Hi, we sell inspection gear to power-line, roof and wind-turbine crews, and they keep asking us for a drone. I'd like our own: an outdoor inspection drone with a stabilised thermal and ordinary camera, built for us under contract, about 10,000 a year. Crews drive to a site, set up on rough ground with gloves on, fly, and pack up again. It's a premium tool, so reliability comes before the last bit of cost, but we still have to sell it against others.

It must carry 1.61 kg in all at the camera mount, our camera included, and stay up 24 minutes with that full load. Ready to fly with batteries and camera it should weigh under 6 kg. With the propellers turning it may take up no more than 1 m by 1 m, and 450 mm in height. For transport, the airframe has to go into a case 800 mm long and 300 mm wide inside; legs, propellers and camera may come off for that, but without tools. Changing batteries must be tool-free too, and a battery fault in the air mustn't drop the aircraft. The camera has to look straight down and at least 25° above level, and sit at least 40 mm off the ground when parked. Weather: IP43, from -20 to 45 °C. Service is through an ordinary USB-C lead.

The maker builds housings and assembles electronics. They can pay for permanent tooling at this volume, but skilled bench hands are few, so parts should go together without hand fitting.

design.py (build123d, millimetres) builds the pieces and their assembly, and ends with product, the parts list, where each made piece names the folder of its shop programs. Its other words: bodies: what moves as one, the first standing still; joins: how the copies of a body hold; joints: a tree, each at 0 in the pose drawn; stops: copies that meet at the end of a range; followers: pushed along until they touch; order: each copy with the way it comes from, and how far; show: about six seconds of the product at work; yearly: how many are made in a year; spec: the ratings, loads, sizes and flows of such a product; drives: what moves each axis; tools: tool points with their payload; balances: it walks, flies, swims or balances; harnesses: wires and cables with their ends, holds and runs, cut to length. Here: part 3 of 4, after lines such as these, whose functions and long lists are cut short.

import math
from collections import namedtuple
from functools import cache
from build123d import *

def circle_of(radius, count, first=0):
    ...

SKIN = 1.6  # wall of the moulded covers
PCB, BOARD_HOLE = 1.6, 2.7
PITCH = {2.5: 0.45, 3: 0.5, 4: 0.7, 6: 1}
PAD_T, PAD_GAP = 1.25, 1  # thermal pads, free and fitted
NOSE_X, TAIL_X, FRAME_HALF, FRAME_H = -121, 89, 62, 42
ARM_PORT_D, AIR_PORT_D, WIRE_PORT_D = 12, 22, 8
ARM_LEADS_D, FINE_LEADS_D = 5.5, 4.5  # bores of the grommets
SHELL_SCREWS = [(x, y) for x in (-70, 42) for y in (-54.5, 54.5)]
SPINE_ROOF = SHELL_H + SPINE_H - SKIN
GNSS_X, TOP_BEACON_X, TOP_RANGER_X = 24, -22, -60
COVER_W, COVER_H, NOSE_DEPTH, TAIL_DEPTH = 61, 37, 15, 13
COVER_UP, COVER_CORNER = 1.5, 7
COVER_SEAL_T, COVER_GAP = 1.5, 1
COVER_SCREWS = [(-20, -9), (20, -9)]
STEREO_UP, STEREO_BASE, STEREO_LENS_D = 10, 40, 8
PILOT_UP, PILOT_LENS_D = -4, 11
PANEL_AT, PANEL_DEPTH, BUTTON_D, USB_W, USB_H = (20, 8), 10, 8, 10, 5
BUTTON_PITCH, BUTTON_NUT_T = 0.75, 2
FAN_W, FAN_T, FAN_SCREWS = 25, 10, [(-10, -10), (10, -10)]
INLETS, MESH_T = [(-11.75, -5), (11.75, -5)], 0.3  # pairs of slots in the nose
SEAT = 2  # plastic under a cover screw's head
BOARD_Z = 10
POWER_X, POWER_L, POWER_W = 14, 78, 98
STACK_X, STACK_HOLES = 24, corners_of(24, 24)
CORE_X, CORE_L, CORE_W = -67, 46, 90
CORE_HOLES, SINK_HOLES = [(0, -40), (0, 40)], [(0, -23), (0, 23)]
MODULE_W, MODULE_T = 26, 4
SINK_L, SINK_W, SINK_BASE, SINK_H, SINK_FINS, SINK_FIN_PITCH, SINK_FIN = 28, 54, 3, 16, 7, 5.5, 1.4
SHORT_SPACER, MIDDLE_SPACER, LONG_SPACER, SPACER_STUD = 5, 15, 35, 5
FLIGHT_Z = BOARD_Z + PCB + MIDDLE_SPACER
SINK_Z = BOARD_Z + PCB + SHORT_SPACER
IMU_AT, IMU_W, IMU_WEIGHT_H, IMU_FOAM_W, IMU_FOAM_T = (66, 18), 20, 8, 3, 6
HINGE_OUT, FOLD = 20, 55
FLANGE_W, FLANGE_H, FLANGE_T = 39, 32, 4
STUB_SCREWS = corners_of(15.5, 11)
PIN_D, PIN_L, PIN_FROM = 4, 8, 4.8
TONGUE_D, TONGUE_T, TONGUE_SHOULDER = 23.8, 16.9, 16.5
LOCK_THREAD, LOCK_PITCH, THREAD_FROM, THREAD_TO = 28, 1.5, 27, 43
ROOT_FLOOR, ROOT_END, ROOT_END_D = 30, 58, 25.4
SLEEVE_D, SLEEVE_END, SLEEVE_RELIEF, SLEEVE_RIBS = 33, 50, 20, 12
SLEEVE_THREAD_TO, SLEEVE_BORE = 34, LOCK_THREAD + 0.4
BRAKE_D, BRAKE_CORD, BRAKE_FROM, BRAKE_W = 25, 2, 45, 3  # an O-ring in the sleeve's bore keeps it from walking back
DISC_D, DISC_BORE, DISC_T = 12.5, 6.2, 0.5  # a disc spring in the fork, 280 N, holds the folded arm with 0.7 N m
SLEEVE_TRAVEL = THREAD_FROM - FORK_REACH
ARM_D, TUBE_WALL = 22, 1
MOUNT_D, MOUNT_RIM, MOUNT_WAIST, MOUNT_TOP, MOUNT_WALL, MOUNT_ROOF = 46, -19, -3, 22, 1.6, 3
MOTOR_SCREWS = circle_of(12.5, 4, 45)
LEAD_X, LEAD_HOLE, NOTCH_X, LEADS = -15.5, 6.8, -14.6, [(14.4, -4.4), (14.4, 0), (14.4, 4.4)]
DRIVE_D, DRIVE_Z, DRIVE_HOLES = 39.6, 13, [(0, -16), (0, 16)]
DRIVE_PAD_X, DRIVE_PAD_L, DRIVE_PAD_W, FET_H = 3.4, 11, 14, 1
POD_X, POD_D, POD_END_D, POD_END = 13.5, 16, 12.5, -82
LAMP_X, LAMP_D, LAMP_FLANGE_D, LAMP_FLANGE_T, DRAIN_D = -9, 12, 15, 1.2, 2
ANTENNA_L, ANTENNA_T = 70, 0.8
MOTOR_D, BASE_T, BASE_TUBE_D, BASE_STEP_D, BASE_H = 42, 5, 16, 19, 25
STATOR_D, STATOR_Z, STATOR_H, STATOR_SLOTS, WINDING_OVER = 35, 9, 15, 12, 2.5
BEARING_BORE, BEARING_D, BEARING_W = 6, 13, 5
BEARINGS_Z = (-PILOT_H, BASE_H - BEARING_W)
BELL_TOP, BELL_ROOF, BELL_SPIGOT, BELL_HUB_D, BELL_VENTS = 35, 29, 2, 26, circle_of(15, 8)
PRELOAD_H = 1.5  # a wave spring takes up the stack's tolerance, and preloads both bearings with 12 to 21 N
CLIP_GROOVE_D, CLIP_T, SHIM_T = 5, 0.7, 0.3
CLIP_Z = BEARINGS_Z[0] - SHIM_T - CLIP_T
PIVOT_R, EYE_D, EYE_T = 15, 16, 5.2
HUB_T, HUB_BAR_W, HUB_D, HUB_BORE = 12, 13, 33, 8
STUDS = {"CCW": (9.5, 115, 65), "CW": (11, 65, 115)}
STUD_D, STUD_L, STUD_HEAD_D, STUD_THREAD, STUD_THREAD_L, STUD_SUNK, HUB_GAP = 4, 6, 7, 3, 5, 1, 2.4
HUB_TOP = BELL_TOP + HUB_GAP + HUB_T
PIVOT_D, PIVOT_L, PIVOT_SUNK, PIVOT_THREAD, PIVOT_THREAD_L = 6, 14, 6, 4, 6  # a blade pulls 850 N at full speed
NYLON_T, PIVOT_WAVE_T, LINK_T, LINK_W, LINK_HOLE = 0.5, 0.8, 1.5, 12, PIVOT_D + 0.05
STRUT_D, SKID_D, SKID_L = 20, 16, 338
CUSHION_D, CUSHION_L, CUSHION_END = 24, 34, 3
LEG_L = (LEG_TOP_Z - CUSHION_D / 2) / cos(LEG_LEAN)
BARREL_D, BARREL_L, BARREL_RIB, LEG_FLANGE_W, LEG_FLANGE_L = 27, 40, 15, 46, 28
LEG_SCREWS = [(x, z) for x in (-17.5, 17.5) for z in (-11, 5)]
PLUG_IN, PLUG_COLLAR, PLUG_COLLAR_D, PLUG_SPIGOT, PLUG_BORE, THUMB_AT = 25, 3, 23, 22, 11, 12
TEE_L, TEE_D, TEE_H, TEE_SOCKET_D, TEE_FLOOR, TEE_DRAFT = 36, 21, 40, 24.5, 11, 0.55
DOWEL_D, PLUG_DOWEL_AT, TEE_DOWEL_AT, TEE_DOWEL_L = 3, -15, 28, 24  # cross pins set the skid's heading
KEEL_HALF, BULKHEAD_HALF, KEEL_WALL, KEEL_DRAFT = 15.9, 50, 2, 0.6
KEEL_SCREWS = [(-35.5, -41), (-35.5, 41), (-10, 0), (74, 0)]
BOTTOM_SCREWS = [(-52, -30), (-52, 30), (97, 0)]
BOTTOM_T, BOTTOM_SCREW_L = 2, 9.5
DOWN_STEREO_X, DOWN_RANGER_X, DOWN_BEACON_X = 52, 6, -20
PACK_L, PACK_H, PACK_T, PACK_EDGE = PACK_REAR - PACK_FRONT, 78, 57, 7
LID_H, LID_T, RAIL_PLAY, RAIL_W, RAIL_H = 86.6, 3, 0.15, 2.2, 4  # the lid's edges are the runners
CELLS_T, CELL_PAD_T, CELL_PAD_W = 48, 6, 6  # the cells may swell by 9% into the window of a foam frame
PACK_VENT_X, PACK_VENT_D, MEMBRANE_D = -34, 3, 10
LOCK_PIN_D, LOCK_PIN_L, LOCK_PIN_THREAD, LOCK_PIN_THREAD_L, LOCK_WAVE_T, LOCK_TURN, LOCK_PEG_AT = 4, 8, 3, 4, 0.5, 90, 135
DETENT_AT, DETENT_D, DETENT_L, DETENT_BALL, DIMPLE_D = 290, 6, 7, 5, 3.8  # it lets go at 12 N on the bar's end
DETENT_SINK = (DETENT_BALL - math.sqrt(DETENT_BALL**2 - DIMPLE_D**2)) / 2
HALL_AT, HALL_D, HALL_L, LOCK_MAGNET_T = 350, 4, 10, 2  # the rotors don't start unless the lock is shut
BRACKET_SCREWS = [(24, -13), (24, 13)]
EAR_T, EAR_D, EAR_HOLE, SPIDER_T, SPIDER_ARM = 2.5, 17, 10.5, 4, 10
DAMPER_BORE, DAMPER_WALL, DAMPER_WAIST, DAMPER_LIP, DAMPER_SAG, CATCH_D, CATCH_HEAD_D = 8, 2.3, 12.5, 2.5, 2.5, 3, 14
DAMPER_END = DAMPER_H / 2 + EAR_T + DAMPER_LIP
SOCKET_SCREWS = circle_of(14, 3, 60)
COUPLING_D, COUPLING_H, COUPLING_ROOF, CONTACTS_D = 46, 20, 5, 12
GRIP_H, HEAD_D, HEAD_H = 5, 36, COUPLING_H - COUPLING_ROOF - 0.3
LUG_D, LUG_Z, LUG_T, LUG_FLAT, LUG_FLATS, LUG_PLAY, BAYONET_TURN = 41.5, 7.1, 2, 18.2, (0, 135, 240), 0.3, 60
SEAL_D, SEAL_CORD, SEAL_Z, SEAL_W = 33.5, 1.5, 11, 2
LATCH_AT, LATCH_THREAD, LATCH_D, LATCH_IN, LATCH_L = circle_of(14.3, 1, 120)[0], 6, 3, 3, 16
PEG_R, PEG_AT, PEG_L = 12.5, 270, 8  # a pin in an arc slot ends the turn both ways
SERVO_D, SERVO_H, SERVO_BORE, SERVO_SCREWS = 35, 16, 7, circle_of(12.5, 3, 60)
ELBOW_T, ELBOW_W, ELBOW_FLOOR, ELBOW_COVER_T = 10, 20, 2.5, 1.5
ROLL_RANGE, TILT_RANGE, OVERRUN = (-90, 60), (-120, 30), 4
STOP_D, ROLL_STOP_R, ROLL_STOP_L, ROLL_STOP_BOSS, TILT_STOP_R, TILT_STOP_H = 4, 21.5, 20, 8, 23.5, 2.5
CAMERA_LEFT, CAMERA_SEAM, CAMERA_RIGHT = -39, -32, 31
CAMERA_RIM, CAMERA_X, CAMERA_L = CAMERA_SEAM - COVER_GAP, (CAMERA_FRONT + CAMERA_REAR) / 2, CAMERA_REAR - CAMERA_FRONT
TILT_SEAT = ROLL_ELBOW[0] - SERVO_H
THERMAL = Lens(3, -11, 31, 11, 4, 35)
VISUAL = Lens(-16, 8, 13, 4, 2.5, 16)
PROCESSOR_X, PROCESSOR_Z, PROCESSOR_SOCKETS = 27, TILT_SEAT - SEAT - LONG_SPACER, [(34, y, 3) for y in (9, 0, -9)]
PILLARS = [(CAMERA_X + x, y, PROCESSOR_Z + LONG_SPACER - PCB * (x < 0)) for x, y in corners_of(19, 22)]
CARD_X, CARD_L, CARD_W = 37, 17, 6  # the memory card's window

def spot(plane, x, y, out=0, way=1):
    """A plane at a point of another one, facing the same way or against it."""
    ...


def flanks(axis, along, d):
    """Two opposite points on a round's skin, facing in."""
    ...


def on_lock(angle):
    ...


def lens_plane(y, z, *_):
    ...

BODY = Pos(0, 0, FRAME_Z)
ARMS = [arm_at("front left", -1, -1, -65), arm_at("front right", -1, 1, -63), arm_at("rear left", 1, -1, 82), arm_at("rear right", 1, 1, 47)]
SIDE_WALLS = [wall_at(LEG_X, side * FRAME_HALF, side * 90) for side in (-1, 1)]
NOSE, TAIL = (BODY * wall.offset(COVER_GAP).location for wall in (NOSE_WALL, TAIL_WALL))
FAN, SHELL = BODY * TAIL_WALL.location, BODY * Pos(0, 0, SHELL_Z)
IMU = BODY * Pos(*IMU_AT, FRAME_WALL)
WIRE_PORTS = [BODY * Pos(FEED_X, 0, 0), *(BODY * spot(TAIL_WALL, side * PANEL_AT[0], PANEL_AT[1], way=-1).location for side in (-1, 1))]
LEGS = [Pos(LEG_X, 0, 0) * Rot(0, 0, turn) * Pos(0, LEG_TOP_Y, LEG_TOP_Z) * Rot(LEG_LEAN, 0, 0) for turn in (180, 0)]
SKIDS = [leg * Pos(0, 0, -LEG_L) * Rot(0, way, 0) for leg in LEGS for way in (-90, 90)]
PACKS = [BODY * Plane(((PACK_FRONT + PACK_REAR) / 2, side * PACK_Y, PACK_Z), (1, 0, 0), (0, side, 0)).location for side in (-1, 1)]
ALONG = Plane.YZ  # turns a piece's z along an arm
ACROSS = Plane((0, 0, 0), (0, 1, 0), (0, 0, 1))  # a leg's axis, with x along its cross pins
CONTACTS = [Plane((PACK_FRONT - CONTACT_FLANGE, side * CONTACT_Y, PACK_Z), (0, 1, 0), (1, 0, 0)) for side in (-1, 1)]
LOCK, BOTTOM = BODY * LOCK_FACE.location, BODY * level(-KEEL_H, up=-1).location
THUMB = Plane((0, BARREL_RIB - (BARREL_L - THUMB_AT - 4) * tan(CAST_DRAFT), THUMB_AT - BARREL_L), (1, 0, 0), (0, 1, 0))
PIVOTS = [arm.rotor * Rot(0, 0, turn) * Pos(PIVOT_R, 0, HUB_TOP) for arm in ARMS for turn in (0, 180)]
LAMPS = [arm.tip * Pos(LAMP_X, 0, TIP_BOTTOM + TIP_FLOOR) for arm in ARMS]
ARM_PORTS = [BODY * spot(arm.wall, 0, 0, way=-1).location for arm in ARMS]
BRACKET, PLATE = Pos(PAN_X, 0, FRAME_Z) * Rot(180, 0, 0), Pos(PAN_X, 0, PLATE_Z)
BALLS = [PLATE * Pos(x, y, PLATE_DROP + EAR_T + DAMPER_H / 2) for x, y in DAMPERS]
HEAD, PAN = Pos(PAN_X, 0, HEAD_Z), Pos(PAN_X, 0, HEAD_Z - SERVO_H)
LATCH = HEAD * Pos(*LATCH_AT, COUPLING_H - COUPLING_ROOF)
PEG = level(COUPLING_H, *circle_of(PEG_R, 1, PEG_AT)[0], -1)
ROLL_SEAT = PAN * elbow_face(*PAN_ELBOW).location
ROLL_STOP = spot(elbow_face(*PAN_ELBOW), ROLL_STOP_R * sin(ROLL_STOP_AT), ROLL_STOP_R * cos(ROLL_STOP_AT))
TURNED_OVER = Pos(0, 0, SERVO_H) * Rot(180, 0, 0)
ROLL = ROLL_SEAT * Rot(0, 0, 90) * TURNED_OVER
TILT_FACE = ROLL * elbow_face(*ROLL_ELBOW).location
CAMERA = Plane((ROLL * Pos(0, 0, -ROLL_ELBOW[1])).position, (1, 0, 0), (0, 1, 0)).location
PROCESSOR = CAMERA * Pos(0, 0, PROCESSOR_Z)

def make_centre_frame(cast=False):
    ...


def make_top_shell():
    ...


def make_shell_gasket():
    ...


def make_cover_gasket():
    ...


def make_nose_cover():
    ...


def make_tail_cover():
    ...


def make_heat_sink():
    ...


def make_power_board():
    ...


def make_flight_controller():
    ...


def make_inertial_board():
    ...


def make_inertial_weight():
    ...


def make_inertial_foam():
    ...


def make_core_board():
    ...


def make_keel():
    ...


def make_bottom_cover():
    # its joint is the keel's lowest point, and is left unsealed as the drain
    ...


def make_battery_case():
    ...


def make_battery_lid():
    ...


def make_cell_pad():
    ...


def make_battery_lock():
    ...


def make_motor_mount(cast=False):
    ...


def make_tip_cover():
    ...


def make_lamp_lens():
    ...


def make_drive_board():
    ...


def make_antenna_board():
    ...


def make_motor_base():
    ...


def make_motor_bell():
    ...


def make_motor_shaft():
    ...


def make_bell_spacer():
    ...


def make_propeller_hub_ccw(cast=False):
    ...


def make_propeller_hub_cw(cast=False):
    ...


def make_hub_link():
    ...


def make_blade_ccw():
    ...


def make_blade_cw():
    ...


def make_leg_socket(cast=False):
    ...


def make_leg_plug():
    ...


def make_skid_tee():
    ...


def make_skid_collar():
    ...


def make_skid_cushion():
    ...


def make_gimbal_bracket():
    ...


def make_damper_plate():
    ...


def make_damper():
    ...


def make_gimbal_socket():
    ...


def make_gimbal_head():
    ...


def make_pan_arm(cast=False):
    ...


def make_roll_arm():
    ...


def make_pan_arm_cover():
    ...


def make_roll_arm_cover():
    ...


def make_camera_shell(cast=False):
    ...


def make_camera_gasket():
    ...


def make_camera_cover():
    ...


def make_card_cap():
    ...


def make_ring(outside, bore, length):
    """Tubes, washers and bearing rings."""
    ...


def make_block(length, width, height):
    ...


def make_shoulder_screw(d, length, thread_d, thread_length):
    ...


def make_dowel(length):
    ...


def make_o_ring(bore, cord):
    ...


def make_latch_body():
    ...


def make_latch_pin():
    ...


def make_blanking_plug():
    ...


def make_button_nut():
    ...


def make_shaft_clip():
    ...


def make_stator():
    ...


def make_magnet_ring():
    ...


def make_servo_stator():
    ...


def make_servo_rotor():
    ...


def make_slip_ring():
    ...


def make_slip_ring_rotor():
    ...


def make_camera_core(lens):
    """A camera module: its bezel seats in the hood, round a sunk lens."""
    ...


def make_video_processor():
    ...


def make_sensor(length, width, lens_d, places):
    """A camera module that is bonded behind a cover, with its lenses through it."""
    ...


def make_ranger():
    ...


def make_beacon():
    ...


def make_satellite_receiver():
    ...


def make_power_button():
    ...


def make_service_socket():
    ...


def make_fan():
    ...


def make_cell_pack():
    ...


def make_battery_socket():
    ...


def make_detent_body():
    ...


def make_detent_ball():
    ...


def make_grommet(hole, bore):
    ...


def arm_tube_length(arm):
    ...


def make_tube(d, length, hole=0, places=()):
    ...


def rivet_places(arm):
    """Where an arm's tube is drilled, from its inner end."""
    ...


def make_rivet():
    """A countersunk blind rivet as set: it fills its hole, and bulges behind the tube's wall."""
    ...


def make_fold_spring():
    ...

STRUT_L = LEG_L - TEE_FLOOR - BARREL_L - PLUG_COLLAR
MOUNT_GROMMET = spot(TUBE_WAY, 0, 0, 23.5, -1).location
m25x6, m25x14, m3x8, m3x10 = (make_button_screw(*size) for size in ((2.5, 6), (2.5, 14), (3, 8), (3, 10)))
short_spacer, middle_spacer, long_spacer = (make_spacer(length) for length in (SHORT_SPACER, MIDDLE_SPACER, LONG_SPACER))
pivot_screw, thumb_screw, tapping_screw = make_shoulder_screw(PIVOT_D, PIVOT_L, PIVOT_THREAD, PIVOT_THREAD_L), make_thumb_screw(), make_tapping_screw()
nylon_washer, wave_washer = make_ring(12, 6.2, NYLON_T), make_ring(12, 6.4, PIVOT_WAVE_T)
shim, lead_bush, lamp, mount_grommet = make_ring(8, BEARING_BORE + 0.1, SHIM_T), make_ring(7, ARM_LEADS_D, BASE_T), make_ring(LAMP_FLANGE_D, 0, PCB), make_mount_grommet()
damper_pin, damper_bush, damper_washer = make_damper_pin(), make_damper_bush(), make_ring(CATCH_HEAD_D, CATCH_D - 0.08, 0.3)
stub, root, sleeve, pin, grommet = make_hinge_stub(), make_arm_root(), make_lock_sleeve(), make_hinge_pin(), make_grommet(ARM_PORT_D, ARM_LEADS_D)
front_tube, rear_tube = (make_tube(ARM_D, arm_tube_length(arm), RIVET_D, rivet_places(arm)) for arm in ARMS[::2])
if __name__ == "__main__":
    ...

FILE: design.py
    rivet, fold_spring, sleeve_brake, leg_dowel, tee_dowel = make_rivet(), make_fold_spring(), make_o_ring(BRAKE_D, BRAKE_CORD), make_dowel(STRUT_D), make_dowel(TEE_DOWEL_L)
    mount, tip_cover, lamp_lens, drive_board, antenna = make_motor_mount(), make_tip_cover(), make_lamp_lens(), make_drive_board(), make_antenna_board()
    drive_pad, inlet_mesh = make_block(DRIVE_PAD_L - 1, DRIVE_PAD_W - 1, PAD_T), make_block(7.5, 15, MESH_T)
    module_pad, feed_grommet = make_block(MODULE_W - 2, MODULE_W - 2, PAD_T), make_grommet(WIRE_PORT_D, FINE_LEADS_D)
    base, stator, magnet_ring, bell, shaft = make_motor_base(), make_stator(), make_magnet_ring(), make_motor_bell(), make_motor_shaft()
    outer_ring, inner_ring = make_ring(BEARING_D, 8.3, BEARING_W), make_ring(8.2, BEARING_BORE, BEARING_W)
    bell_spacer, clip, link, hub_ccw, hub_cw = make_bell_spacer(), make_shaft_clip(), make_hub_link(), make_propeller_hub_ccw(), make_propeller_hub_cw()
    preload, hub_spring, stud = make_ring(8.2, BEARING_BORE + 0.2, PRELOAD_H), make_ring(13, HUB_BORE + 0.4, HUB_GAP), make_shoulder_screw(STUD_D, STUD_L, STUD_THREAD, STUD_THREAD_L)
    blade_ccw, blade_cw, cover_gasket = make_blade_ccw(), make_blade_cw(), make_cover_gasket()
    leg_socket, plug, tee, collar, cushion = make_leg_socket(), make_leg_plug(), make_skid_tee(), make_skid_collar(), make_skid_cushion()
    strut, skid = make_tube(STRUT_D, STRUT_L, DOWEL_D + 0.1, (TEE_DOWEL_AT - TEE_FLOOR, STRUT_L + PLUG_COLLAR + PLUG_DOWEL_AT)), make_tube(SKID_D, SKID_L)
    case, lid, cells, battery_socket = make_battery_case(), make_battery_lid(), make_cell_pack(), make_battery_socket()
    cell_pad, membrane, blanking_plug = make_cell_pad(), make_ring(MEMBRANE_D, 0, MESH_T), make_blanking_plug()
    stereo = make_sensor(STEREO_BASE + 10, 10, STEREO_LENS_D, (-STEREO_BASE / 2, STEREO_BASE / 2))
    ranger, beacon, damper, servo_stator, servo_rotor = make_ranger(), make_beacon(), make_damper(), make_servo_stator(), make_servo_rotor()
    along, downward, blade_level = ALONG.location, Rot(180, 0, 0), Pos(0, 0, NYLON_T + EYE_T / 2)

    assembly = Compound(children=[
        BODY * make_centre_frame(),  # Centre frame-1
        BODY * Pos(0, 0, FRAME_H) * make_shell_gasket(),  # Shell gasket-1
        SHELL * make_top_shell(),  # Top shell-1
        *[BODY * Pos(x, y, FRAME_H + SEAT) * m25x6 for x, y in SHELL_SCREWS],  # Shell screw
        *[cover * Pos(0, COVER_UP, -COVER_GAP) * cover_gasket for cover in (NOSE, TAIL)],  # Cover gasket
        NOSE * make_nose_cover(),  # Nose cover-1
        TAIL * make_tail_cover(),  # Tail cover-1
        *[cover * Pos(x, y, SEAT - COVER_GAP) * m25x6 for cover in (NOSE, TAIL) for x, y in COVER_SCREWS],  # Cover screw
        *[NOSE * Pos(x, y, NOSE_DEPTH - SKIN - MESH_T) * inlet_mesh for x, y in INLETS],  # Inlet mesh
        TAIL * Pos(0, 0, TAIL_DEPTH - SKIN - MESH_T) * make_block(FAN_W, FAN_W, MESH_T),  # Outlet mesh-1
        NOSE * Pos(0, STEREO_UP, NOSE_DEPTH - SKIN) * stereo,  # Stereo camera-1
        BOTTOM * Pos(DOWN_STEREO_X, 0, 0) * stereo,  # Stereo camera-2
        NOSE * Pos(0, PILOT_UP, NOSE_DEPTH - SKIN) * make_sensor(14, 14, PILOT_LENS_D, (0,)),  # Pilot camera-1
        SHELL * Pos(TOP_RANGER_X, 0, SPINE_ROOF) * ranger,  # Infrared ranger-1
        BOTTOM * Pos(DOWN_RANGER_X, 0, 0) * ranger,  # Infrared ranger-2
        SHELL * Pos(TOP_BEACON_X, 0, SPINE_ROOF) * beacon,  # Beacon-1
        BOTTOM * Pos(DOWN_BEACON_X, 0, 0) * beacon,  # Beacon-2
        SHELL * Pos(GNSS_X, 0, SPINE_ROOF) * make_satellite_receiver(),  # Satellite receiver-1
        TAIL * Pos(-PANEL_AT[0], PANEL_AT[1], TAIL_DEPTH) * make_power_button(),  # Power button-1
        TAIL * Pos(-PANEL_AT[0], PANEL_AT[1], TAIL_DEPTH - SKIN - BUTTON_NUT_T) * make_button_nut(),  # Button nut-1
        TAIL * Pos(*PANEL_AT, TAIL_DEPTH) * make_service_socket(),  # Service socket-1
        FAN * make_fan(),  # Fan-1
        *[FAN * Pos(x, y, FAN_T) * m25x14 for x, y in FAN_SCREWS],  # Fan screw
        BODY * Pos(POWER_X, 0, BOARD_Z) * make_power_board(),  # Power board-1
        *[BODY * Pos(STACK_X + x, y, BOARD_Z + PCB) * middle_spacer for x, y in STACK_HOLES],  # Board spacer
        BODY * Pos(STACK_X, 0, FLIGHT_Z) * make_flight_controller(),  # Flight controller-1
        IMU * make_inertial_foam(),  # Inertial foam-1
        IMU * Pos(0, 0, IMU_FOAM_T) * make_inertial_weight(),  # Inertial weight-1
        IMU * Pos(0, 0, IMU_FOAM_T + IMU_WEIGHT_H) * make_inertial_board(),  # Inertial board-1
        *[BODY * Pos(STACK_X + x, y, FLIGHT_Z + PCB) * m25x6 for x, y in STACK_HOLES],  # Board screw
        BODY * Pos(CORE_X, 0, BOARD_Z) * make_core_board(),  # Core board-1
        *[BODY * Pos(CORE_X + x, y, BOARD_Z + PCB) * m25x6 for x, y in CORE_HOLES],  # Board screw
        BODY * Pos(CORE_X, 0, BOARD_Z + PCB) * make_block(MODULE_W, MODULE_W, MODULE_T),  # Vision module-1
        *[BODY * Pos(CORE_X, 0, z - PAD_GAP) * module_pad for z in (SINK_Z, BOARD_Z)],  # Module thermal pad
        *[BODY * Pos(CORE_X + x, y, BOARD_Z + PCB) * short_spacer for x, y in SINK_HOLES],  # Sink spacer
        BODY * Pos(CORE_X, 0, SINK_Z) * make_heat_sink(),  # Heat sink-1
        *[BODY * Pos(CORE_X + x, y, SINK_Z + SINK_BASE) * m25x6 for x, y in SINK_HOLES],  # Sink screw
        BODY * make_keel(),  # Keel-1
        *[BODY * Pos(x, y, -KEEL_WALL) * downward * m3x8 for x, y in KEEL_SCREWS],  # Keel screw
        *[BODY * face.location * battery_socket for face in CONTACTS],  # Battery socket
        BOTTOM * make_bottom_cover(),  # Bottom cover-1
        *[BOTTOM * Pos(x, y, BOTTOM_T) * tapping_screw for x, y in BOTTOM_SCREWS],  # Bottom screw
        LOCK * make_ring(4, 3, -4),  # Lock insert-1
        LOCK * make_battery_lock(),  # Battery lock-1
        LOCK * Pos(*on_lock(HALL_AT), 0.2) * make_ring(HALL_D, 0, LOCK_MAGNET_T),  # Lock magnet-1
        LOCK * Pos(*on_lock(HALL_AT), -HALL_L - 0.2) * make_ring(HALL_D, 0, HALL_L),  # Lock sensor-1
        LOCK * Pos(*on_lock(DETENT_AT)) * make_detent_body(),  # Detent body-1
        LOCK * Pos(*on_lock(DETENT_AT), DETENT_SINK - DETENT_BALL / 2) * make_detent_ball(),  # Detent ball-1
        LOCK * Pos(0, 0, LOCK_PIN_L - LOCK_WAVE_T) * make_ring(9, 4.3, LOCK_WAVE_T),  # Lock wave washer-1
        LOCK * make_shoulder_screw(LOCK_PIN_D, LOCK_PIN_L, LOCK_PIN_THREAD, LOCK_PIN_THREAD_L),  # Lock screw-1
        *[pack * lid for pack in PACKS],  # Battery lid
        *[pack * cells for pack in PACKS],  # Battery cells
        *[pack * Pos(0, 0, LID_T + CELLS_T) * cell_pad for pack in PACKS],  # Cell pad
        *[pack * Pos(PACK_VENT_X, 0, PACK_T - SKIN - MESH_T) * membrane for pack in PACKS],  # Vent membrane
        *[pack * case for pack in PACKS],  # Battery case
        *[arm.hinge * stub for arm in ARMS],  # Hinge stub
        *[BODY * spot(arm.wall, x, y, FLANGE_T).location * m3x10 for arm in ARMS for x, y in STUB_SCREWS],  # Stub screw
        *[port * grommet for port in ARM_PORTS],  # Arm grommet
        *[arm.hinge * Rot(turn, 0, 0) * Pos(0, 0, PIN_FROM) * pin for arm in ARMS for turn in (0, 180)],  # Hinge pin
        *[arm.root * root for arm in ARMS],  # Arm root
        *[arm.hinge * along * sleeve for arm in ARMS],  # Lock sleeve
        *[arm.hinge * Pos(BRAKE_FROM + BRAKE_W / 2, 0, 0) * along * sleeve_brake for arm in ARMS],  # Sleeve brake ring
        *[arm.root * Pos(0, 0, TONGUE_T / 2 - DISC_T) * fold_spring for arm in ARMS],  # Fold disc spring
        *[arm.hinge * on.location * rivet for arm in ARMS for place in rivet_places(arm) for on in flanks(ALONG, ROOT_FLOOR + place, ROOT_END_D)],  # Arm rivet
        *[arm.hinge * Pos(ROOT_FLOOR, 0, 0) * along * front_tube for arm in ARMS[:2]],  # Front arm tube
        *[arm.hinge * Pos(ROOT_FLOOR, 0, 0) * along * rear_tube for arm in ARMS[2:]],  # Rear arm tube
        *[arm.tip * mount for arm in ARMS],  # Motor mount
        *[arm.tip * MOUNT_GROMMET * mount_grommet for arm in ARMS],  # Mount grommet
        *[arm.tip * Pos(DRIVE_PAD_X, 0, DRIVE_Z + PCB + FET_H) * drive_pad for arm in ARMS],  # Drive thermal pad
        *[arm.tip * Pos(0, 0, DRIVE_Z) * drive_board for arm in ARMS],  # Drive board
        *[arm.tip * Pos(x, y, DRIVE_Z) * downward * long_spacer for arm in ARMS for x, y in DRIVE_HOLES],  # Tip spacer
        *[arm.tip * tip_cover for arm in ARMS],  # Tip cover
        *[seat * downward * lamp_lens for seat in LAMPS],  # Lamp lens
        *[seat * Pos(0, 0, LAMP_FLANGE_T) * lamp for seat in LAMPS],  # Arm lamp
        *[arm.tip * Pos(POD_X + ANTENNA_T / 2, 0, POD_END + SKIN) * Rot(0, 0, 180) * along * antenna for arm in ARMS],  # Antenna board
        *[arm.tip * Pos(x, y, DRIVE_Z - LONG_SPACER - SEAT) * downward * m25x6 for arm in ARMS for x, y in DRIVE_HOLES],  # Tip screw
        *[arm.motor * base for arm in ARMS],  # Motor base
        *[arm.motor * Pos(LEAD_X, 0, 0) * lead_bush for arm in ARMS],  # Lead grommet

        *[arm.motor * Pos(x, y, -MOUNT_ROOF) * downward * m3x8 for arm in ARMS for x, y in MOTOR_SCREWS],  # Motor screw
        *[arm.motor * Pos(0, 0, STATOR_Z) * stator for arm in ARMS],  # Motor stator
        *[arm.motor * Pos(0, 0, z) * outer_ring for arm in ARMS for z in BEARINGS_Z],  # Bearing outer ring
        *[arm.motor * Pos(0, 0, z) * inner_ring for arm in ARMS for z in BEARINGS_Z],  # Bearing inner ring
        *[arm.rotor * magnet_ring for arm in ARMS],  # Motor rotor
        *[arm.rotor * bell for arm in ARMS],  # Motor bell
        *[arm.rotor * shaft for arm in ARMS],  # Motor shaft
        *[arm.rotor * Pos(0, 0, BASE_H) * bell_spacer for arm in ARMS],  # Bell spacer
        *[arm.rotor * Pos(0, 0, BELL_ROOF - PRELOAD_H) * preload for arm in ARMS],  # Bearing wave spring
        *[arm.motor * Pos(0, 0, CLIP_Z + CLIP_T) * shim for arm in ARMS],  # Shaft shim
        *[arm.motor * Pos(0, 0, CLIP_Z) * clip for arm in ARMS],  # Shaft clip
        *[arm.rotor * Pos(0, 0, BELL_TOP) * hub_spring for arm in ARMS],  # Hub wave spring
        *[arm.rotor * Pos(0, 0, BELL_TOP + HUB_GAP) * hub_ccw for arm in ARMS if arm.hand == "CCW"],  # Propeller hub CCW
        *[arm.rotor * Pos(0, 0, BELL_TOP + HUB_GAP) * hub_cw for arm in ARMS if arm.hand == "CW"],  # Propeller hub CW
        *[arm.rotor * Pos(x, y, BELL_TOP) * stud for arm in ARMS for x, y in circle_of(STUDS[arm.hand][0], 2, STUDS[arm.hand][1])],  # Hub stud
        *[pivot * nylon_washer for pivot in PIVOTS],  # Pivot washer
        *[pivot * blade_level * blade_ccw for k, pivot in enumerate(PIVOTS) if ARMS[k // 2].hand == "CCW"],  # Propeller blade CCW
        *[pivot * blade_level * blade_cw for k, pivot in enumerate(PIVOTS) if ARMS[k // 2].hand == "CW"],  # Propeller blade CW
        *[pivot * Pos(0, 0, NYLON_T + EYE_T) * wave_washer for pivot in PIVOTS],  # Pivot wave washer
        *[arm.rotor * Pos(0, 0, HUB_TOP + PIVOT_L - PIVOT_SUNK - LINK_T) * link for arm in ARMS],  # Hub link
        *[pivot * Pos(0, 0, -PIVOT_SUNK) * pivot_screw for pivot in PIVOTS],  # Pivot screw
        *[leg * leg_socket for leg in LEGS],  # Leg socket
        *[BODY * spot(wall, x, y, FLANGE_T).location * m3x10 for wall in SIDE_WALLS for x, y in LEG_SCREWS],  # Socket screw
        *[leg * Pos(0, 0, -BARREL_L) * plug for leg in LEGS],  # Leg plug
        *[leg * THUMB.location * thumb_screw for leg in LEGS],  # Thumb screw
        *[leg * Pos(0, 0, TEE_FLOOR - LEG_L) * ACROSS.location * strut for leg in LEGS],  # Leg strut
        *[leg * flanks(ACROSS, PLUG_DOWEL_AT - BARREL_L, STRUT_D)[0].location * leg_dowel for leg in LEGS],  # Plug dowel
        *[leg * flanks(ACROSS, TEE_DOWEL_AT - LEG_L, TEE_DOWEL_L)[0].location * tee_dowel for leg in LEGS],  # Tee dowel
        *[leg * Pos(0, 0, -LEG_L) * tee for leg in LEGS],  # Skid tee
        *[end * Pos(0, 0, -SKID_L / 2) * skid for end in SKIDS[::2]],  # Skid tube
        *[end * Pos(0, 0, TEE_L / 2) * collar for end in SKIDS],  # Skid collar
        *[end * Pos(0, 0, SKID_L / 2 + CUSHION_END - CUSHION_L) * cushion for end in SKIDS],  # Skid cushion
        *[port * feed_grommet for port in WIRE_PORTS],  # Feed grommet
        BRACKET * make_gimbal_bracket(),  # Gimbal bracket-1
        *[BRACKET * Pos(x, y, SPIDER_T) * m3x10 for x, y in BRACKET_SCREWS],  # Bracket screw
        *[ball * damper for ball in BALLS],  # Damper
        *[ball * Pos(0, 0, DAMPER_END) * damper_pin for ball in BALLS],  # Damper pin
        *[ball * Pos(0, 0, -DAMPER_END) * damper_bush for ball in BALLS],  # Damper bush
        *[ball * Pos(0, 0, -DAMPER_END - 1 - DAMPER_SAG) * downward * damper_washer for ball in BALLS],  # Damper washer
        PLATE * make_damper_plate(),  # Damper plate-1
        PLATE * lead_bush,  # Lead grommet-5
        HEAD * make_gimbal_socket(),  # Gimbal socket-1
        HEAD * PEG.location * make_dowel(PEG_L),  # Bayonet stop pin-1
        LATCH * make_latch_body(),  # Latch body-1
        LATCH * make_latch_pin(),  # Latch pin-1
        HEAD * Pos(0, 0, SEAL_Z + SEAL_W / 2) * make_o_ring(SEAL_D, SEAL_CORD),  # Ring seal-1
        *[PLATE * Pos(x, y, SPIDER_T) * m3x8 for x, y in SOCKET_SCREWS],  # Plate screw
        PLATE * downward * make_ring(CONTACTS_D, 0, COUPLING_H - HEAD_H),  # Gimbal contacts-1
        HEAD * make_gimbal_head(),  # Gimbal head-1
        HEAD * make_slip_ring(),  # Slip ring-1
        PAN * make_slip_ring_rotor(),  # Slip ring rotor-1
        PAN * servo_rotor,  # Pan motor rotor-1
        PAN * servo_stator,  # Pan motor stator-1
        PAN * make_pan_arm(),  # Pan arm-1
        PAN * make_pan_arm_cover(),  # Pan arm cover-1
        PAN * ROLL_STOP.location * make_dowel(ROLL_STOP_L),  # Roll stop pin-1
        ROLL_SEAT * servo_stator,  # Roll motor stator-1
        ROLL * TURNED_OVER * servo_rotor,  # Roll motor rotor-1
        ROLL * make_roll_arm(),  # Roll arm-1
        ROLL * make_roll_arm_cover(),  # Roll arm cover-1
        TILT_FACE * TURNED_OVER * servo_rotor,  # Tilt motor rotor-1
        CAMERA * Pos(0, 0, TILT_SEAT) * Rot(0, 0, 180) * servo_stator,  # Tilt motor stator-1
        *[seat * Pos(x, y, ELBOW_FLOOR) * m25x6 for seat in (HEAD, ROLL_SEAT * downward, TILT_FACE * downward) for x, y in SERVO_SCREWS],  # Short gimbal screw
        *[CAMERA * Pos(-x, y, TILT_SEAT - SEAT) * downward * m25x6 for x, y in SERVO_SCREWS],  # Short gimbal screw
        *[seat * Pos(0, 0, -ELBOW_T) * blanking_plug for seat in (PAN, ROLL)],  # Blanking plug
        *[seat * downward * Pos(x, y, ELBOW_T) * m25x14 for seat in (PAN, ROLL) for x, y in SERVO_SCREWS],  # Long gimbal screw
        CAMERA * make_camera_shell(),  # Camera shell-1
        CAMERA * lens_plane(*THERMAL).offset(THERMAL.seat).location * make_camera_core(THERMAL),  # Thermal camera-1
        CAMERA * lens_plane(*VISUAL).offset(VISUAL.seat).location * make_camera_core(VISUAL),  # Visual camera-1
        *[CAMERA * Pos(pillar) * downward * long_spacer for pillar in PILLARS],  # Long camera spacer
        PROCESSOR * make_video_processor(),  # Video processor-1
        *[CAMERA * Pos(x, y, PROCESSOR_Z - PCB) * downward * middle_spacer for x, y, _ in PILLARS],  # Short camera spacer
        CAMERA * Pos(CAMERA_X, 0, CAMERA_SEAM - COVER_SEAL_T) * make_camera_gasket(),  # Camera gasket-1
        CAMERA * make_camera_cover(),  # Camera cover-1
        *[CAMERA * Pos(x, y, PROCESSOR_Z - PCB - MIDDLE_SPACER - SEAT) * downward * m25x6 for x, y, _ in PILLARS],  # Camera screw
        CAMERA * Pos(CARD_X, 0, CAMERA_LEFT) * make_card_cap(),  # Card cap-1
    ])

# ---------------------------------------------------------------- pieces

ALLOY, BAR, NYLON, BLEND = "aluminium A380", "aluminium 6061-T6", "PA6-GF30", "PC-ABS"
PAINT, BLACK, GREY, ANODISED = "#1d1e20 paint", "#1b1c1e plastic", "#66707a paint", "#232427 anodised"
MADE = [
    (ALLOY, PAINT, "Centre frame, Hinge stub, Arm root, Motor mount, Propeller hub CCW, Propeller hub CW, Leg socket, Gimbal bracket, Damper plate, Pan arm, Roll arm"),
    (ALLOY, "#3a3e44 paint", "Camera shell, Camera cover"),
    (BLEND, GREY, "Top shell, Nose cover, Tail cover"),
    (BLEND, BLACK, "Bottom cover, Tip cover, Pan arm cover, Roll arm cover"),
    (BLEND + " V0", BLACK, "Battery case, Battery lid"),
    (NYLON, BLACK, "Keel, Battery lock, Lock sleeve, Skid tee, Damper pin"),
    (NYLON, "#3c3e42 plastic", "Propeller blade CCW, Propeller blade CW"),
    ("PC", "clear", "Lamp lens"),
    ("silicone", "black rubber", "Damper, Card cap"),
    ("rubber EPDM", "black rubber", "Skid cushion"),
    ("foam", "black rubber", "Shell gasket, Cover gasket, Camera gasket, Cell pad, Inertial foam"),
    ("mild steel S235", "zinc steel", "Inertial weight"),
    (BAR, ANODISED, "Motor base, Motor bell, Leg plug, Gimbal socket, Gimbal head, Hub link"),
    ("aluminium 6063-T6", ANODISED, "Heat sink"),
    ("aluminium 6063-T6", "#c8283c anodised", "Skid collar"),
    ("stainless steel 420", "stainless steel", "Motor shaft"),
    ("FR4", "green plastic", "Power board, Flight controller, Inertial board, Core board, Drive board"),
    ("FR4", "white plastic", "Antenna board"),
]


def thread(male, d, start, end, pitch=None):
    return {"male": male, "d": d, "pitch": pitch or PITCH[d], "from": start, "to": end}


def unit(name, grams, finish=BLACK, **more):
    return {"bought": name, "grams": grams, "finish": finish, **more}


def standard(name):
    return {"bought": name, "material": "stainless steel 304", "finish": "#3a3a3c stainless steel"}


def patched(size, patch="thread lock"):
    return standard(f"ISO7380 {size} with {patch} patch")


def shoulder(d, length, thread_d, thread_length, grams):
    return unit(f"stainless shoulder screw {d} x {length}, M{thread_d}, with thread lock patch", grams, "stainless steel", material="stainless steel 304",
                threads=[thread(True, thread_d, [0, 0, 0], [0, 0, -thread_length])])


def spring_steel(name, grams):
    return unit(name, grams, "stainless steel", material="stainless spring steel 301")


def rubber(name, grams, material="rubber EPDM"):
    return unit(name, grams, "black rubber", material=material)


def spacer(length):
    threads = [thread(True, 2.5, [0, 0, 0], [0, 0, -SPACER_STUD]), thread(False, 2.5, [0, 0, length], [0, 0, max(length - 6, 1)])]
    return unit(f"hexagon spacer M2.5 x {length}, male and female", round(0.1 + 0.045 * length, 1), "aluminium", material=BAR, threads=threads)


def carbon(d, length, more=", with a glass outer ply, cross-drilled"):
    name = f"roll-wrapped carbon fibre tube {d} x {d - 2 * TUBE_WALL}, cut to {length:.1f}{more}"
    return unit(name, round(0.0049 * (d - TUBE_WALL) * length), "#242527 plastic", material="carbon fibre")


def servo(axis):
    name = f"{axis} gimbal servo motor 35 x 16, 12 V 6 W, hollow shaft, with bearings, magnetic encoder and CAN driver"
    return {f"{axis.title()} motor {part}": unit(name, grams, ANODISED, threads=[thread(False, 2.5, [x, y, face], [x, y, abs(face - 5)]) for x, y in SERVO_SCREWS])
            for part, grams, face in (("stator", 32, 0), ("rotor", 24, SERVO_H))}


MOTOR_KIT = "frameless brushless outrunner motor 3515, 12 slots 14 poles, 350 rpm/V, 22.8 V 350 W, sensorless"
SLIP_RING = "capsule slip ring with contact plate, 14 ways of 2 A, with a screened USB 2.0 channel"
PLUNGER = "press-fit spring ball plunger 6 x 7, ball 5, 12 to 20 N"
INDEXER = "spring index plunger M6 with 3 mm pin and pull knob, 4 to 12 N"
pieces = {name: {"folder": name.lower().replace(" ", "_"), "material": material, "finish": finish} for material, finish, names in MADE for name in names.split(", ")}
pieces["Arm root"]["threads"] = [thread(True, LOCK_THREAD, [THREAD_TO, 0, 0], [THREAD_FROM, 0, 0], LOCK_PITCH)]
pieces["Lock sleeve"]["threads"] = [thread(False, LOCK_THREAD, [0, 0, SLEEVE_THREAD_TO], [0, 0, SLEEVE_RELIEF], LOCK_PITCH)]
pieces |= {
    **{f"{name} screw": patched("M2.5x6", "nylon") for name in ("Shell", "Cover", "Board", "Sink", "Tip", "Short gimbal", "Camera")},  # adhesive would crack the covers
    **{f"{name} screw": patched("M2.5x14") for name in ("Fan", "Long gimbal")},
    **{f"{name} screw": patched("M3x8") for name in ("Keel", "Motor", "Plate")},
    **{f"{name} screw": patched("M3x10") for name in ("Stub", "Socket", "Bracket")},
    "Bottom screw": standard(f"TAPPING 2.2x{BOTTOM_SCREW_L}"),
    "Pivot screw": shoulder(PIVOT_D, PIVOT_L, PIVOT_THREAD, PIVOT_THREAD_L, 5.3), "Hub stud": shoulder(STUD_D, STUD_L, STUD_THREAD, STUD_THREAD_L, 1.7),
    "Lock screw": shoulder(LOCK_PIN_D, LOCK_PIN_L, LOCK_PIN_THREAD, LOCK_PIN_THREAD_L, 1.9),
    "Thumb screw": unit("knurled thumb screw M4 x 10, stainless stud in an anodised knob, with thread lock patch", 4, "#c8283c anodised", threads=[thread(True, 4, [0, 0, 0], [0, 0, -10])]),
    "Pivot washer": unit("polyamide shim washer 6.2 x 12 x 0.5", 0.05, "white plastic", material="PA6"),
    # wave washers are drawn as flat rings of their fitted height
    "Pivot wave washer": spring_steel("wave spring washer 6.4 x 12, 0.25 thick, 1.6 high when free, 25 N/mm", 0.2),
    "Lock wave washer": spring_steel("wave spring washer 4.3 x 9, 0.25 thick, 1.3 high when free, 50 N/mm", 0.1),
    "Damper washer": spring_steel("toothed push-on retaining washer 3 x 14", 0.3), "Damper bush": unit("flanged polyamide bush 6.6 x 8.4 x 5", 0.2, material="PA6"),
    "Lock insert": {"bought": "INSERT M3x4"}, "Shaft clip": standard("DIN6799 5"), "Ring seal": {"bought": f"ORING {SEAL_D}x{SEAL_CORD}", "material": "rubber EPDM"},
    "Latch body": unit(INDEXER, 3, "stainless steel", threads=[thread(True, LATCH_THREAD, [0, 0, 0], [0, 0, COUPLING_ROOF + SPIDER_T])]), "Latch pin": unit(INDEXER, 2),
    "Blanking plug": rubber("rubber blanking plug 18", 0.8),
    "Hinge pin": unit("half-length grooved pin ISO 8741, 4 x 8", 0.8, "stainless steel", material="stainless steel 303"),
    "Shaft shim": spring_steel("shim washer 6 x 8 x 0.3", 0.05),
    "Bearing outer ring": {"bought": "BEARING 686"}, "Bearing inner ring": {"bought": "BEARING 686"},
    "Bell spacer": unit("stainless spacer sleeve 6.2 x 8 x 2.5", 0.4, "stainless steel", material="stainless steel 304"),
    "Bearing wave spring": spring_steel("multi-turn wave spring washer 6.2 x 8.2, 3 high when free, 12 N/mm", 0.2),
    "Hub wave spring": spring_steel("multi-turn wave spring washer 8.4 x 13 with flat ends, 5 high when free, 10 N/mm", 0.5),
    "Board spacer": spacer(MIDDLE_SPACER), "Sink spacer": spacer(SHORT_SPACER), "Tip spacer": spacer(LONG_SPACER),
    "Long camera spacer": spacer(LONG_SPACER), "Short camera spacer": spacer(MIDDLE_SPACER),
    "Front arm tube": carbon(ARM_D, arm_tube_length(ARMS[0])), "Rear arm tube": carbon(ARM_D, arm_tube_length(ARMS[2])),
    "Leg strut": carbon(STRUT_D, STRUT_L, ", with a glass inner ply, cross-drilled"), "Skid tube": carbon(SKID_D, SKID_L, ""),
    "Arm rivet": unit("countersunk blind rivet 2.4 x 6, stainless", 0.2, "#3a3a3c stainless steel", material="stainless steel 304", set=True),
    "Sleeve brake ring": {"bought": f"ORING {BRAKE_D}x{BRAKE_CORD}", "material": "rubber EPDM"},
    "Fold disc spring": spring_steel("disc spring washer DIN 2093 B 12.5, 0.5 thick, 0.85 high when free, 1100 N/mm", 0.4),
    "Bayonet stop pin": standard(f"ISO2338 {DOWEL_D}x{PEG_L}"),
    "Roll stop pin": standard(f"ISO2338 {DOWEL_D}x{ROLL_STOP_L}"), "Plug dowel": standard(f"ISO2338 {DOWEL_D}x{STRUT_D}"), "Tee dowel": standard(f"ISO2338 {DOWEL_D}x{TEE_DOWEL_L}"),
    "Motor stator": unit(MOTOR_KIT, 72, "copper"), "Motor rotor": unit(MOTOR_KIT, 46, PAINT),
    **servo("pan"), **servo("roll"), **servo("tilt"),
    "Slip ring": unit(SLIP_RING, 4), "Slip ring rotor": unit(SLIP_RING, 2),
    "Gimbal contacts": unit("spring-pin contact block, 8 ways, 3 A", 3),
    "Thermal camera": unit("thermal camera core 640 x 512 with 19 mm lens, 5 V 1.2 W", 112, "#14161c plastic"),
    "Visual camera": unit("4K camera module with 8 mm lens, 5 V 0.8 W", 18, "#14161c plastic"),
    "Video processor": unit("video processor module with inertial sensor and microSD socket, 12 V 3 W", 22),
    "Stereo camera": unit("stereo camera module, 40 mm base, USB, 5 V 0.8 W", 10),
    "Pilot camera": unit("pilot camera module, USB, 5 V 0.6 W", 6),
    "Infrared ranger": unit("infrared time-of-flight ranger module, serial, 5 V 0.3 W", 4),
    "Beacon": unit("LED strobe beacon module, 5 V 0.5 W", 3, "clear"),
    "Satellite receiver": unit("GNSS receiver module with patch antenna and compass, 5 V 0.4 W", 28, "#c9b48a plastic"),
    "Vision module": unit("vision and radio system-on-module, LGA 26 x 26, four antenna ports, 5 V 6 W", 9, "aluminium"),
    "Fan": unit("axial fan 25 x 25 x 10, 5 V 0.6 W", 7),
    "Power button": unit("sealed push button switch 8 mm", 3, threads=[thread(True, BUTTON_D, [0, 0, 0], [0, 0, -PANEL_DEPTH], BUTTON_PITCH)]),
    "Button nut": unit("panel nut M8 x 0.75, 10 across flats", 0.6, "brass", material="brass C360", threads=[thread(False, BUTTON_D, [0, 0, 0], [0, 0, BUTTON_NUT_T], BUTTON_PITCH)]),
    "Service socket": unit("sealed USB-C panel socket", 2), "Arm lamp": unit("round LED lamp module 15 x 1.6 with resistor and lead, 3.3 V 0.3 W", 1, "white plastic"),
    "Battery cells": unit("lithium polymer battery 6S 22.8 V 7.66 Ah 175 Wh, with protection board, fuse, thermistor, heater and blade connector", 810, "#9aa0a8 plastic"),
    "Battery socket": unit("floating blade battery connector with guide pins, 2 poles 80 A and data", 12),
    "Vent membrane": unit("self-adhesive pressure relief vent membrane 10", 0.05, "white plastic"),
    "Detent body": unit(PLUNGER, 0.5, "stainless steel"), "Detent ball": unit(PLUNGER, 0.5, "stainless steel"),
    "Lock magnet": {"bought": f"MAGNET {HALL_D}x{LOCK_MAGNET_T}"}, "Lock sensor": unit("sealed Hall sensor 4 x 10 with lead, 3.3 V 0.01 W", 1),
    "Drive thermal pad": unit("silicone thermal pad 10 x 13 x 1.25", 0.3, "#6fa8d8 rubber", material="silicone"),
    "Module thermal pad": unit("silicone thermal pad 24 x 24 x 1.25", 1.5, "#6fa8d8 rubber", material="silicone"),
    "Inlet mesh": unit("self-adhesive water-repellent vent mesh 7.5 x 15", 0.05), "Outlet mesh": unit("self-adhesive water-repellent vent mesh 25 x 25", 0.2),
    # silicone sealant fills each grommet round its wires, and isn't drawn
    "Arm grommet": rubber("rubber cable grommet 12 x 5.5", 0.6), "Feed grommet": rubber("rubber cable grommet 8 x 4.5", 0.3),
    "Mount grommet": rubber("tapered rubber cable grommet 13 x 5.5", 0.4), "Lead grommet": rubber("silicone sleeve grommet 7 x 5.5", 0.1, "silicone"),
}

# ---------------------------------------------------------------- bodies, joins, joints and order

UP, DOWN, AFT = [0, 0, 1], [0, 0, -1], [1, 0, 0]
BLADE_FOLD = (-140, 140)  # a blade swings until it meets its twin


def at(place, x=0, y=0, z=0):
    return [round(v, 3) for v in (place * Pos(x, y, z)).position]


def way(place, x=0, y=0, z=0):
    return [round(v, 6) for v in ((place * Pos(x, y, z)).position - place.position).normalized()]


def some(piece, count, lot=1):
    """The copies of a piece that belong to one arm, leg or seat."""
    return [f"{piece}-{(lot - 1) * count + k + 1}" for k in range(count)]


def put(copies, source=None, travel=25, **more):
    return {"put": [copies] if isinstance(copies, str) else copies, **({"from": source, "travel": travel} if source else {}), **more}


def group(name, *steps):
    return {"group": name, "steps": list(steps)}


bodies, joins, joints, stops, drives = {"airframe": ["Centre frame-1"]}, [], [], [], []
arm_steps, tip_steps, propeller_steps, leg_steps, pack_steps = [], [], [], [], []
for n, arm in enumerate(ARMS, 1):
    tube = f"Front arm tube-{n}" if n < 3 else f"Rear arm tube-{n - 2}"
    blades, hub_name, rivets = some(f"Propeller blade {arm.hand}", 2, (n + 1) // 2), f"Propeller hub {arm.hand}-{(n + 1) // 2}", some("Arm rivet", 4, n)
    spin_axis = UP if arm.hand == "CCW" else DOWN
    outer, inner, pins, waves = (some(piece, 2, n) for piece in ("Bearing outer ring", "Bearing inner ring", "Hinge pin", "Pivot wave washer"))
    link_name, sleeve_name, rotor_name, fold_name = (f"{arm.name} {part}" for part in ("arm", "sleeve", "rotor", "fold"))
    outward, inward, off_wall = way(arm.hinge, 1), way(arm.hinge, -1), way(arm.wall.location, z=1)
    bodies[link_name] = [tube, f"Mount grommet-{n}", f"Lead grommet-{n}", f"Arm lamp-{n}", *outer, *some("Tip spacer", 2, n), *some("Tip screw", 2, n), *some("Motor screw", 4, n),
                         *rivets, f"Sleeve brake ring-{n}", f"Fold disc spring-{n}",
                         *(f"{piece}-{n}" for piece in ("Arm root", "Motor mount", "Drive thermal pad", "Drive board", "Tip cover", "Lamp lens", "Antenna board", "Motor base", "Motor stator"))]
    bodies[sleeve_name] = [f"Lock sleeve-{n}"]
    bodies[rotor_name] = [*inner, *waves, hub_name, *some("Hub stud", 2, n), *some("Pivot washer", 2, n), *some("Pivot screw", 2, n),
                          *(f"{piece}-{n}" for piece in ("Motor rotor", "Motor bell", "Motor shaft", "Bell spacer", "Shaft shim", "Shaft clip", "Bearing wave spring", "Hub wave spring", "Hub link"))]
    joins += [[tube, f"Arm root-{n}", "glue"], [tube, f"Motor mount-{n}", "glue"], [f"Mount grommet-{n}", f"Motor mount-{n}", "press"], [f"Arm grommet-{n}", "Centre frame-1", "snap"],
              *([copy, f"Hinge stub-{n}", "press"] for copy in pins), *([copy, f"Motor base-{n}", "glue"] for copy in outer),
              *([copy, f"Motor shaft-{n}", "press"] for copy in inner),  # a push fit, which the wave spring shifts against the clip
              *([f"{a}-{n}", f"{b}-{n}", how] for a, b, how in (
                  ("Lead grommet", "Motor base", "glue"), ("Motor stator", "Motor base", "glue"), ("Motor rotor", "Motor bell", "glue"), ("Motor shaft", "Motor bell", "press"),
                  ("Shaft clip", "Motor shaft", "snap"), ("Hub wave spring", "Motor bell", "glue"),
                  ("Lamp lens", "Tip cover", "glue"), ("Arm lamp", "Lamp lens", "glue"), ("Antenna board", "Tip cover", "glue"))),
              [f"Drive thermal pad-{n}", f"Motor mount-{n}", "glue"]]  # it clings by its own tack
    unlocked = round(360 * SLEEVE_TRAVEL / LOCK_PITCH)
    joints += [
        {"name": fold_name, "type": "hinge", "on": "airframe", "moves": link_name, "at": at(arm.root), "axis": way(arm.root, z=1), "range": [0, FOLD],
         "after": {sleeve_name: unlocked}, "holds_by": [f"Fold disc spring-{n}", f"Hinge stub-{n}"]},
        {"name": sleeve_name, "type": "screw", "on": link_name, "moves": sleeve_name, "at": at(arm.hinge), "axis": outward, "pitch": LOCK_PITCH, "range": [0, unlocked]},
        {"name": rotor_name, "type": "hinge", "on": link_name, "moves": rotor_name, "at": at(arm.motor, z=STATOR_Z), "axis": spin_axis}]
    stops += [{"joint": fold_name, "at": end, "between": [f"Arm root-{n}", f"Hinge stub-{n}"]} for end in (0, FOLD)]
    drives.append({"joint": rotor_name, "by": [f"Motor stator-{n}", f"Motor rotor-{n}"], "rated": 0.45, "peak": 0.7, "speed": 39000})
    for k, blade in enumerate(blades):
        name = f"{arm.name} blade {k + 1}"
        bodies[name] = [blade]
        joints.append({"name": name, "type": "hinge", "on": rotor_name, "moves": name, "at": at(PIVOTS[2 * n - 2 + k]), "axis": spin_axis,
                       "range": BLADE_FOLD, "holds_by": [waves[k], blade]})
    arm_steps += [
        group(f"bell {n}", put(f"Motor bell-{n}"), put(f"Motor shaft-{n}", UP, 45), put(f"Motor rotor-{n}", DOWN, 35), put(f"Bearing wave spring-{n}", DOWN, 35),
              put(f"Bell spacer-{n}", DOWN, 35)),
        group(f"motor {n}", put(f"Motor base-{n}"), put([outer[0], inner[0]], DOWN), put([outer[1], inner[1]], UP), put(f"Lead grommet-{n}", DOWN),
              put(f"Motor stator-{n}", UP), put(f"@bell {n}", UP, 35), put(f"Shaft shim-{n}", DOWN), put(f"Shaft clip-{n}", way(arm.motor, -1), 30)),
        group(f"mount {n}", put(f"Motor mount-{n}"), put(f"Mount grommet-{n}", inward, 35)),
        group(link_name, put(f"Arm root-{n}"), put(f"Sleeve brake ring-{n}", outward), put(tube, outward, 30), put(f"@mount {n}", outward, 30),
              put(rivets[::2], way(arm.hinge, y=-1)), put(rivets[1::2], way(arm.hinge, y=1)), put(f"Fold disc spring-{n}", way(arm.root, z=1)), put(f"Lock sleeve-{n}", inward, 60),
              put(f"@motor {n}", UP), put(some("Motor screw", 4, n), DOWN, 50), put(f"Drive thermal pad-{n}", DOWN, 45), put(f"Drive board-{n}", DOWN, 45),
              put(some("Tip spacer", 2, n), DOWN, 45)),
        put(f"Arm grommet-{n}", off_wall), put(f"Hinge stub-{n}", off_wall), put(some("Stub screw", 4, n), off_wall, 45),
        put(f"@{link_name}", outward, 35), put(pins[0], way(arm.hinge, z=1)), put(pins[1], way(arm.hinge, z=-1))]
    tip_steps += [group(f"tip {n}", put(f"Tip cover-{n}"), put(f"Lamp lens-{n}", UP), put(f"Arm lamp-{n}", UP), put(f"Antenna board-{n}", UP, 70)),
                  put(f"@tip {n}", DOWN), put(some("Tip screw", 2, n), DOWN)]
    propeller_steps += [put(f"Hub wave spring-{n}", UP), put(hub_name, UP), put(some("Hub stud", 2, n), UP), put(some("Pivot washer", 2, n), UP), put(blades, UP),
                        put(waves, UP), put(f"Hub link-{n}", UP), put(some("Pivot screw", 2, n), UP)]

for n, side in enumerate(("left", "right"), 1):
    leg, wall, pack, name = LEGS[n - 1], SIDE_WALLS[n - 1].location, PACKS[n - 1], f"{side} battery"
    ends = [(2 * n - 1 + k, way(SKIDS[2 * n - 2 + k], z=1)) for k in (0, 1)]
    joins += [[f"Leg strut-{n}", f"Leg plug-{n}", "glue"], [f"Leg strut-{n}", f"Skid tee-{n}", "glue"], [f"Skid tube-{n}", f"Skid tee-{n}", "glue"],
              [f"Plug dowel-{n}", f"Leg plug-{n}", "glue"], [f"Tee dowel-{n}", f"Skid tee-{n}", "glue"],
              *([f"Skid collar-{k}", f"Skid tube-{n}", "glue"] for k, _ in ends), *([f"Skid cushion-{k}", f"Skid tube-{n}", "press"] for k, _ in ends),
              [f"Battery cells-{n}", f"Battery lid-{n}", "glue"], [f"Battery socket-{n}", "Keel-1", "snap"],
              [f"Cell pad-{n}", f"Battery cells-{n}", "glue"], [f"Vent membrane-{n}", f"Battery case-{n}", "glue"],
              [f"Battery case-{n}", f"Battery lid-{n}", "weld"]]  # by ultrasound, on a ridge that isn't drawn
    leg_steps += [put(f"Leg socket-{n}", way(wall, z=1)), put(some("Socket screw", 4, n), way(wall, z=1), 45),
                  group(f"{side} leg", put(f"Skid tee-{n}"), put(f"Skid tube-{n}", AFT, 200), *(put(f"Skid collar-{k}", out, 160) for k, out in ends),
                        *(put(f"Skid cushion-{k}", out, 40) for k, out in ends), put(f"Leg strut-{n}", way(leg, z=1), 35), put(f"Leg plug-{n}", way(leg, z=1), 30),
                        put([f"Plug dowel-{n}", f"Tee dowel-{n}"], way(leg, y=1), 30)),
                  put(f"@{side} leg", way(leg, z=-1), 30), put(f"Thumb screw-{n}", way(leg, y=1))]
    pack_steps += [group(f"{side} case", put(f"Battery case-{n}"), put(f"Vent membrane-{n}", way(pack, z=-1), 60)),
                   group(name, put(f"Battery lid-{n}"), put(f"Battery cells-{n}", way(pack, z=1)), put(f"Cell pad-{n}", way(pack, z=1)), put(f"@{side} case", way(pack, z=1), 60)),
                   put(f"@{name}", AFT, 130)]
    bodies[name] = [f"{piece}-{n}" for piece in ("Battery lid", "Battery cells", "Battery case", "Cell pad", "Vent membrane")]
    joints.append({"name": name, "type": "slide", "on": "airframe", "moves": name, "at": at(pack), "axis": AFT, "range": [0, PACK_L + 10], "comes_out": True,
                   "after": {"battery lock": 90}, "holds_by": ["Battery lock-1", f"Battery lid-{n}"]})
    stops.append({"joint": name, "at": 0, "between": [f"Battery cells-{n}", f"Battery socket-{n}"]})

bodies |= {
    "battery lock": ["Battery lock-1", "Lock magnet-1"], "lock detent": ["Detent ball-1"],
    "gimbal latch": ["Latch pin-1"], "gimbal head": ["Gimbal head-1", "Ring seal-1", "Slip ring-1", "Pan motor rotor-1", *some("Short gimbal screw", 3)],
    "pan arm": ["Pan arm-1", "Pan arm cover-1", "Pan motor stator-1", "Slip ring rotor-1", "Roll motor stator-1", "Blanking plug-1", "Roll stop pin-1", *some("Long gimbal screw", 3), *some("Short gimbal screw", 3, 2)],
    "roll arm": ["Roll arm-1", "Roll arm cover-1", "Roll motor rotor-1", "Tilt motor rotor-1", "Blanking plug-2", *some("Long gimbal screw", 3, 2), *some("Short gimbal screw", 3, 3)],
    "camera": ["Camera shell-1", "Camera gasket-1", "Camera cover-1", "Tilt motor stator-1", "Thermal camera-1", "Visual camera-1", "Video processor-1",
               "Card cap-1", *some("Short gimbal screw", 3, 4), *some("Long camera spacer", 4), *some("Short camera spacer", 4), *some("Camera screw", 4)]}
joints += [
    {"name": "battery lock", "type": "hinge", "on": "airframe", "moves": "battery lock", "at": at(LOCK), "axis": AFT, "range": [0, LOCK_TURN], "holds_by": ["Detent ball-1", "Battery lock-1"]},
    {"name": "lock detent", "type": "slide", "on": "airframe", "moves": "lock detent", "at": at(LOCK, *on_lock(DETENT_AT), -DETENT_BALL / 2), "axis": AFT, "range": [-0.95, 0]},
    {"name": "gimbal latch", "type": "slide", "on": "airframe", "moves": "gimbal latch", "at": at(LATCH), "axis": UP, "range": [0, LATCH_IN], "holds_by": ["Latch body-1", "Latch pin-1"]},
    {"name": "bayonet", "type": "hinge", "on": "airframe", "moves": "gimbal head", "at": at(HEAD, z=SEAL_Z), "axis": UP, "range": [0, BAYONET_TURN],
     "after": {"gimbal latch": LATCH_IN}, "holds_by": ["Latch pin-1", "Gimbal head-1"]},
    {"name": "pan", "type": "hinge", "on": "gimbal head", "moves": "pan arm", "at": at(PAN), "axis": UP, "range": [-320, 320]},
    {"name": "roll", "type": "hinge", "on": "pan arm", "moves": "roll arm", "at": at(ROLL), "axis": AFT, "range": ROLL_RANGE},
    {"name": "tilt", "type": "hinge", "on": "roll arm", "moves": "camera", "at": at(CAMERA), "axis": [0, 1, 0], "range": TILT_RANGE}]
stops += [{"joint": "battery lock", "at": end, "between": ["Battery lock-1", "Keel-1"]} for end in (0, 90)]
stops += [{"joint": "bayonet", "at": end, "between": ["Gimbal head-1", "Bayonet stop pin-1"]} for end in (0, BAYONET_TURN)]
drives += [{"joint": axis, "by": [f"{axis.title()} motor stator-1", f"{axis.title()} motor rotor-1"], "rated": 0.1, "peak": 0.25, "speed": 90} for axis in ("pan", "roll", "tilt")]
joins += [
    *([copy, "Top shell-1", "glue"] for copy in ("Infrared ranger-1", "Beacon-1", "Satellite receiver-1")),
    *([copy, "Centre frame-1", "glue"] for copy in some("Cover gasket", 2)),
    *([copy, "Nose cover-1", "glue"] for copy in ("Stereo camera-1", "Pilot camera-1", *some("Inlet mesh", 2))),
    *([copy, "Tail cover-1", "glue"] for copy in ("Service socket-1", "Outlet mesh-1")),
    *([copy, "Bottom cover-1", "glue"] for copy in ("Stereo camera-2", "Infrared ranger-2", "Beacon-2")),
    *([copy, "Camera shell-1", "glue"] for copy in ("Thermal camera-1", "Visual camera-1", "Camera gasket-1")),
    *([copy, plate, "snap"] for copy in some("Damper", 4) for plate in ("Gimbal bracket-1", "Damper plate-1")),
    *([f"Damper {part}-{n}", f"Damper-{n}", "press"] for part in ("pin", "bush") for n in range(1, 5)),
    *([f"Damper washer-{n}", f"Damper pin-{n}", "press"] for n in range(1, 5)),  # its teeth bite into the pin
    ["Vision module-1", "Core board-1", "solder"], *([copy, "Centre frame-1", "snap"] for copy in some("Feed grommet", 3)),
    ["Inertial foam-1", "Centre frame-1", "glue"], ["Inertial weight-1", "Inertial foam-1", "glue"], ["Inertial board-1", "Inertial weight-1", "glue"],
    ["Detent body-1", "Keel-1", "press"], ["Lock sensor-1", "Keel-1", "glue"], ["Lock magnet-1", "Battery lock-1", "glue"],
    ["Module thermal pad-1", "Heat sink-1", "glue"], ["Module thermal pad-2", "Centre frame-1", "glue"],  # they cling by their own tack
    ["Lock insert-1", "Keel-1", "press"],  # knurled and melted in
    ["Gimbal contacts-1", "Gimbal socket-1", "glue"], ["Bayonet stop pin-1", "Gimbal socket-1", "press"], ["Lead grommet-5", "Damper plate-1", "glue"],
    ["Blanking plug-1", "Pan arm-1", "press"], ["Blanking plug-2", "Roll arm-1", "press"], ["Card cap-1", "Camera cover-1", "press"],
    ["Roll stop pin-1", "Pan arm-1", "glue"], ["Slip ring-1", "Gimbal head-1", "glue"], ["Slip ring rotor-1", "Pan motor stator-1", "glue"],
    ["Pan arm cover-1", "Pan arm-1", "glue"], ["Roll arm cover-1", "Roll arm-1", "glue"]]  # on adhesive tape, which peels off for service

AHEAD, LEFT, RIGHT, NOSE_WAY, TAIL_WAY = [-1, 0, 0], [0, -1, 0], [0, 1, 0], way(NOSE, z=1), way(TAIL, z=1)
order = [
    put("Centre frame-1"), put("Feed grommet-1", DOWN), put(["Feed grommet-2", "Feed grommet-3"], TAIL_WAY), *arm_steps,
    group("keel", put("Keel-1"), put(["Lock insert-1", "Lock sensor-1"], AFT), put(["Detent body-1", "Detent ball-1"], AFT), put(some("Battery socket", 2), AFT, 140)),
    put("@keel", DOWN), put(some("Keel screw", 4), DOWN, 100),
    put(["Inertial foam-1", "Module thermal pad-2"], UP, 45), put("Inertial weight-1", UP, 45), put("Inertial board-1", UP, 45),
    put("Power board-1", UP, 45), put(some("Board spacer", 4), UP, 45), put("Flight controller-1", UP), put(some("Board screw", 4), UP),
    group("core", put("Core board-1"), put("Vision module-1", UP)), put("@core", UP, 45), put([*some("Board screw", 2, 3), *some("Sink spacer", 2)], UP, 45),
    group("sink", put("Heat sink-1"), put("Module thermal pad-1", DOWN)), put("@sink", UP, 35), put(some("Sink screw", 2), UP, 35),
    put("Cover gasket-1", NOSE_WAY), put("Cover gasket-2", TAIL_WAY), put("Fan-1", TAIL_WAY), put(some("Fan screw", 2), TAIL_WAY), *tip_steps,
    group("nose", put("Nose cover-1"), put(["Stereo camera-1", "Pilot camera-1", *some("Inlet mesh", 2)], way(NOSE, z=-1))),
    put("@nose", NOSE_WAY), put(some("Cover screw", 2), NOSE_WAY),
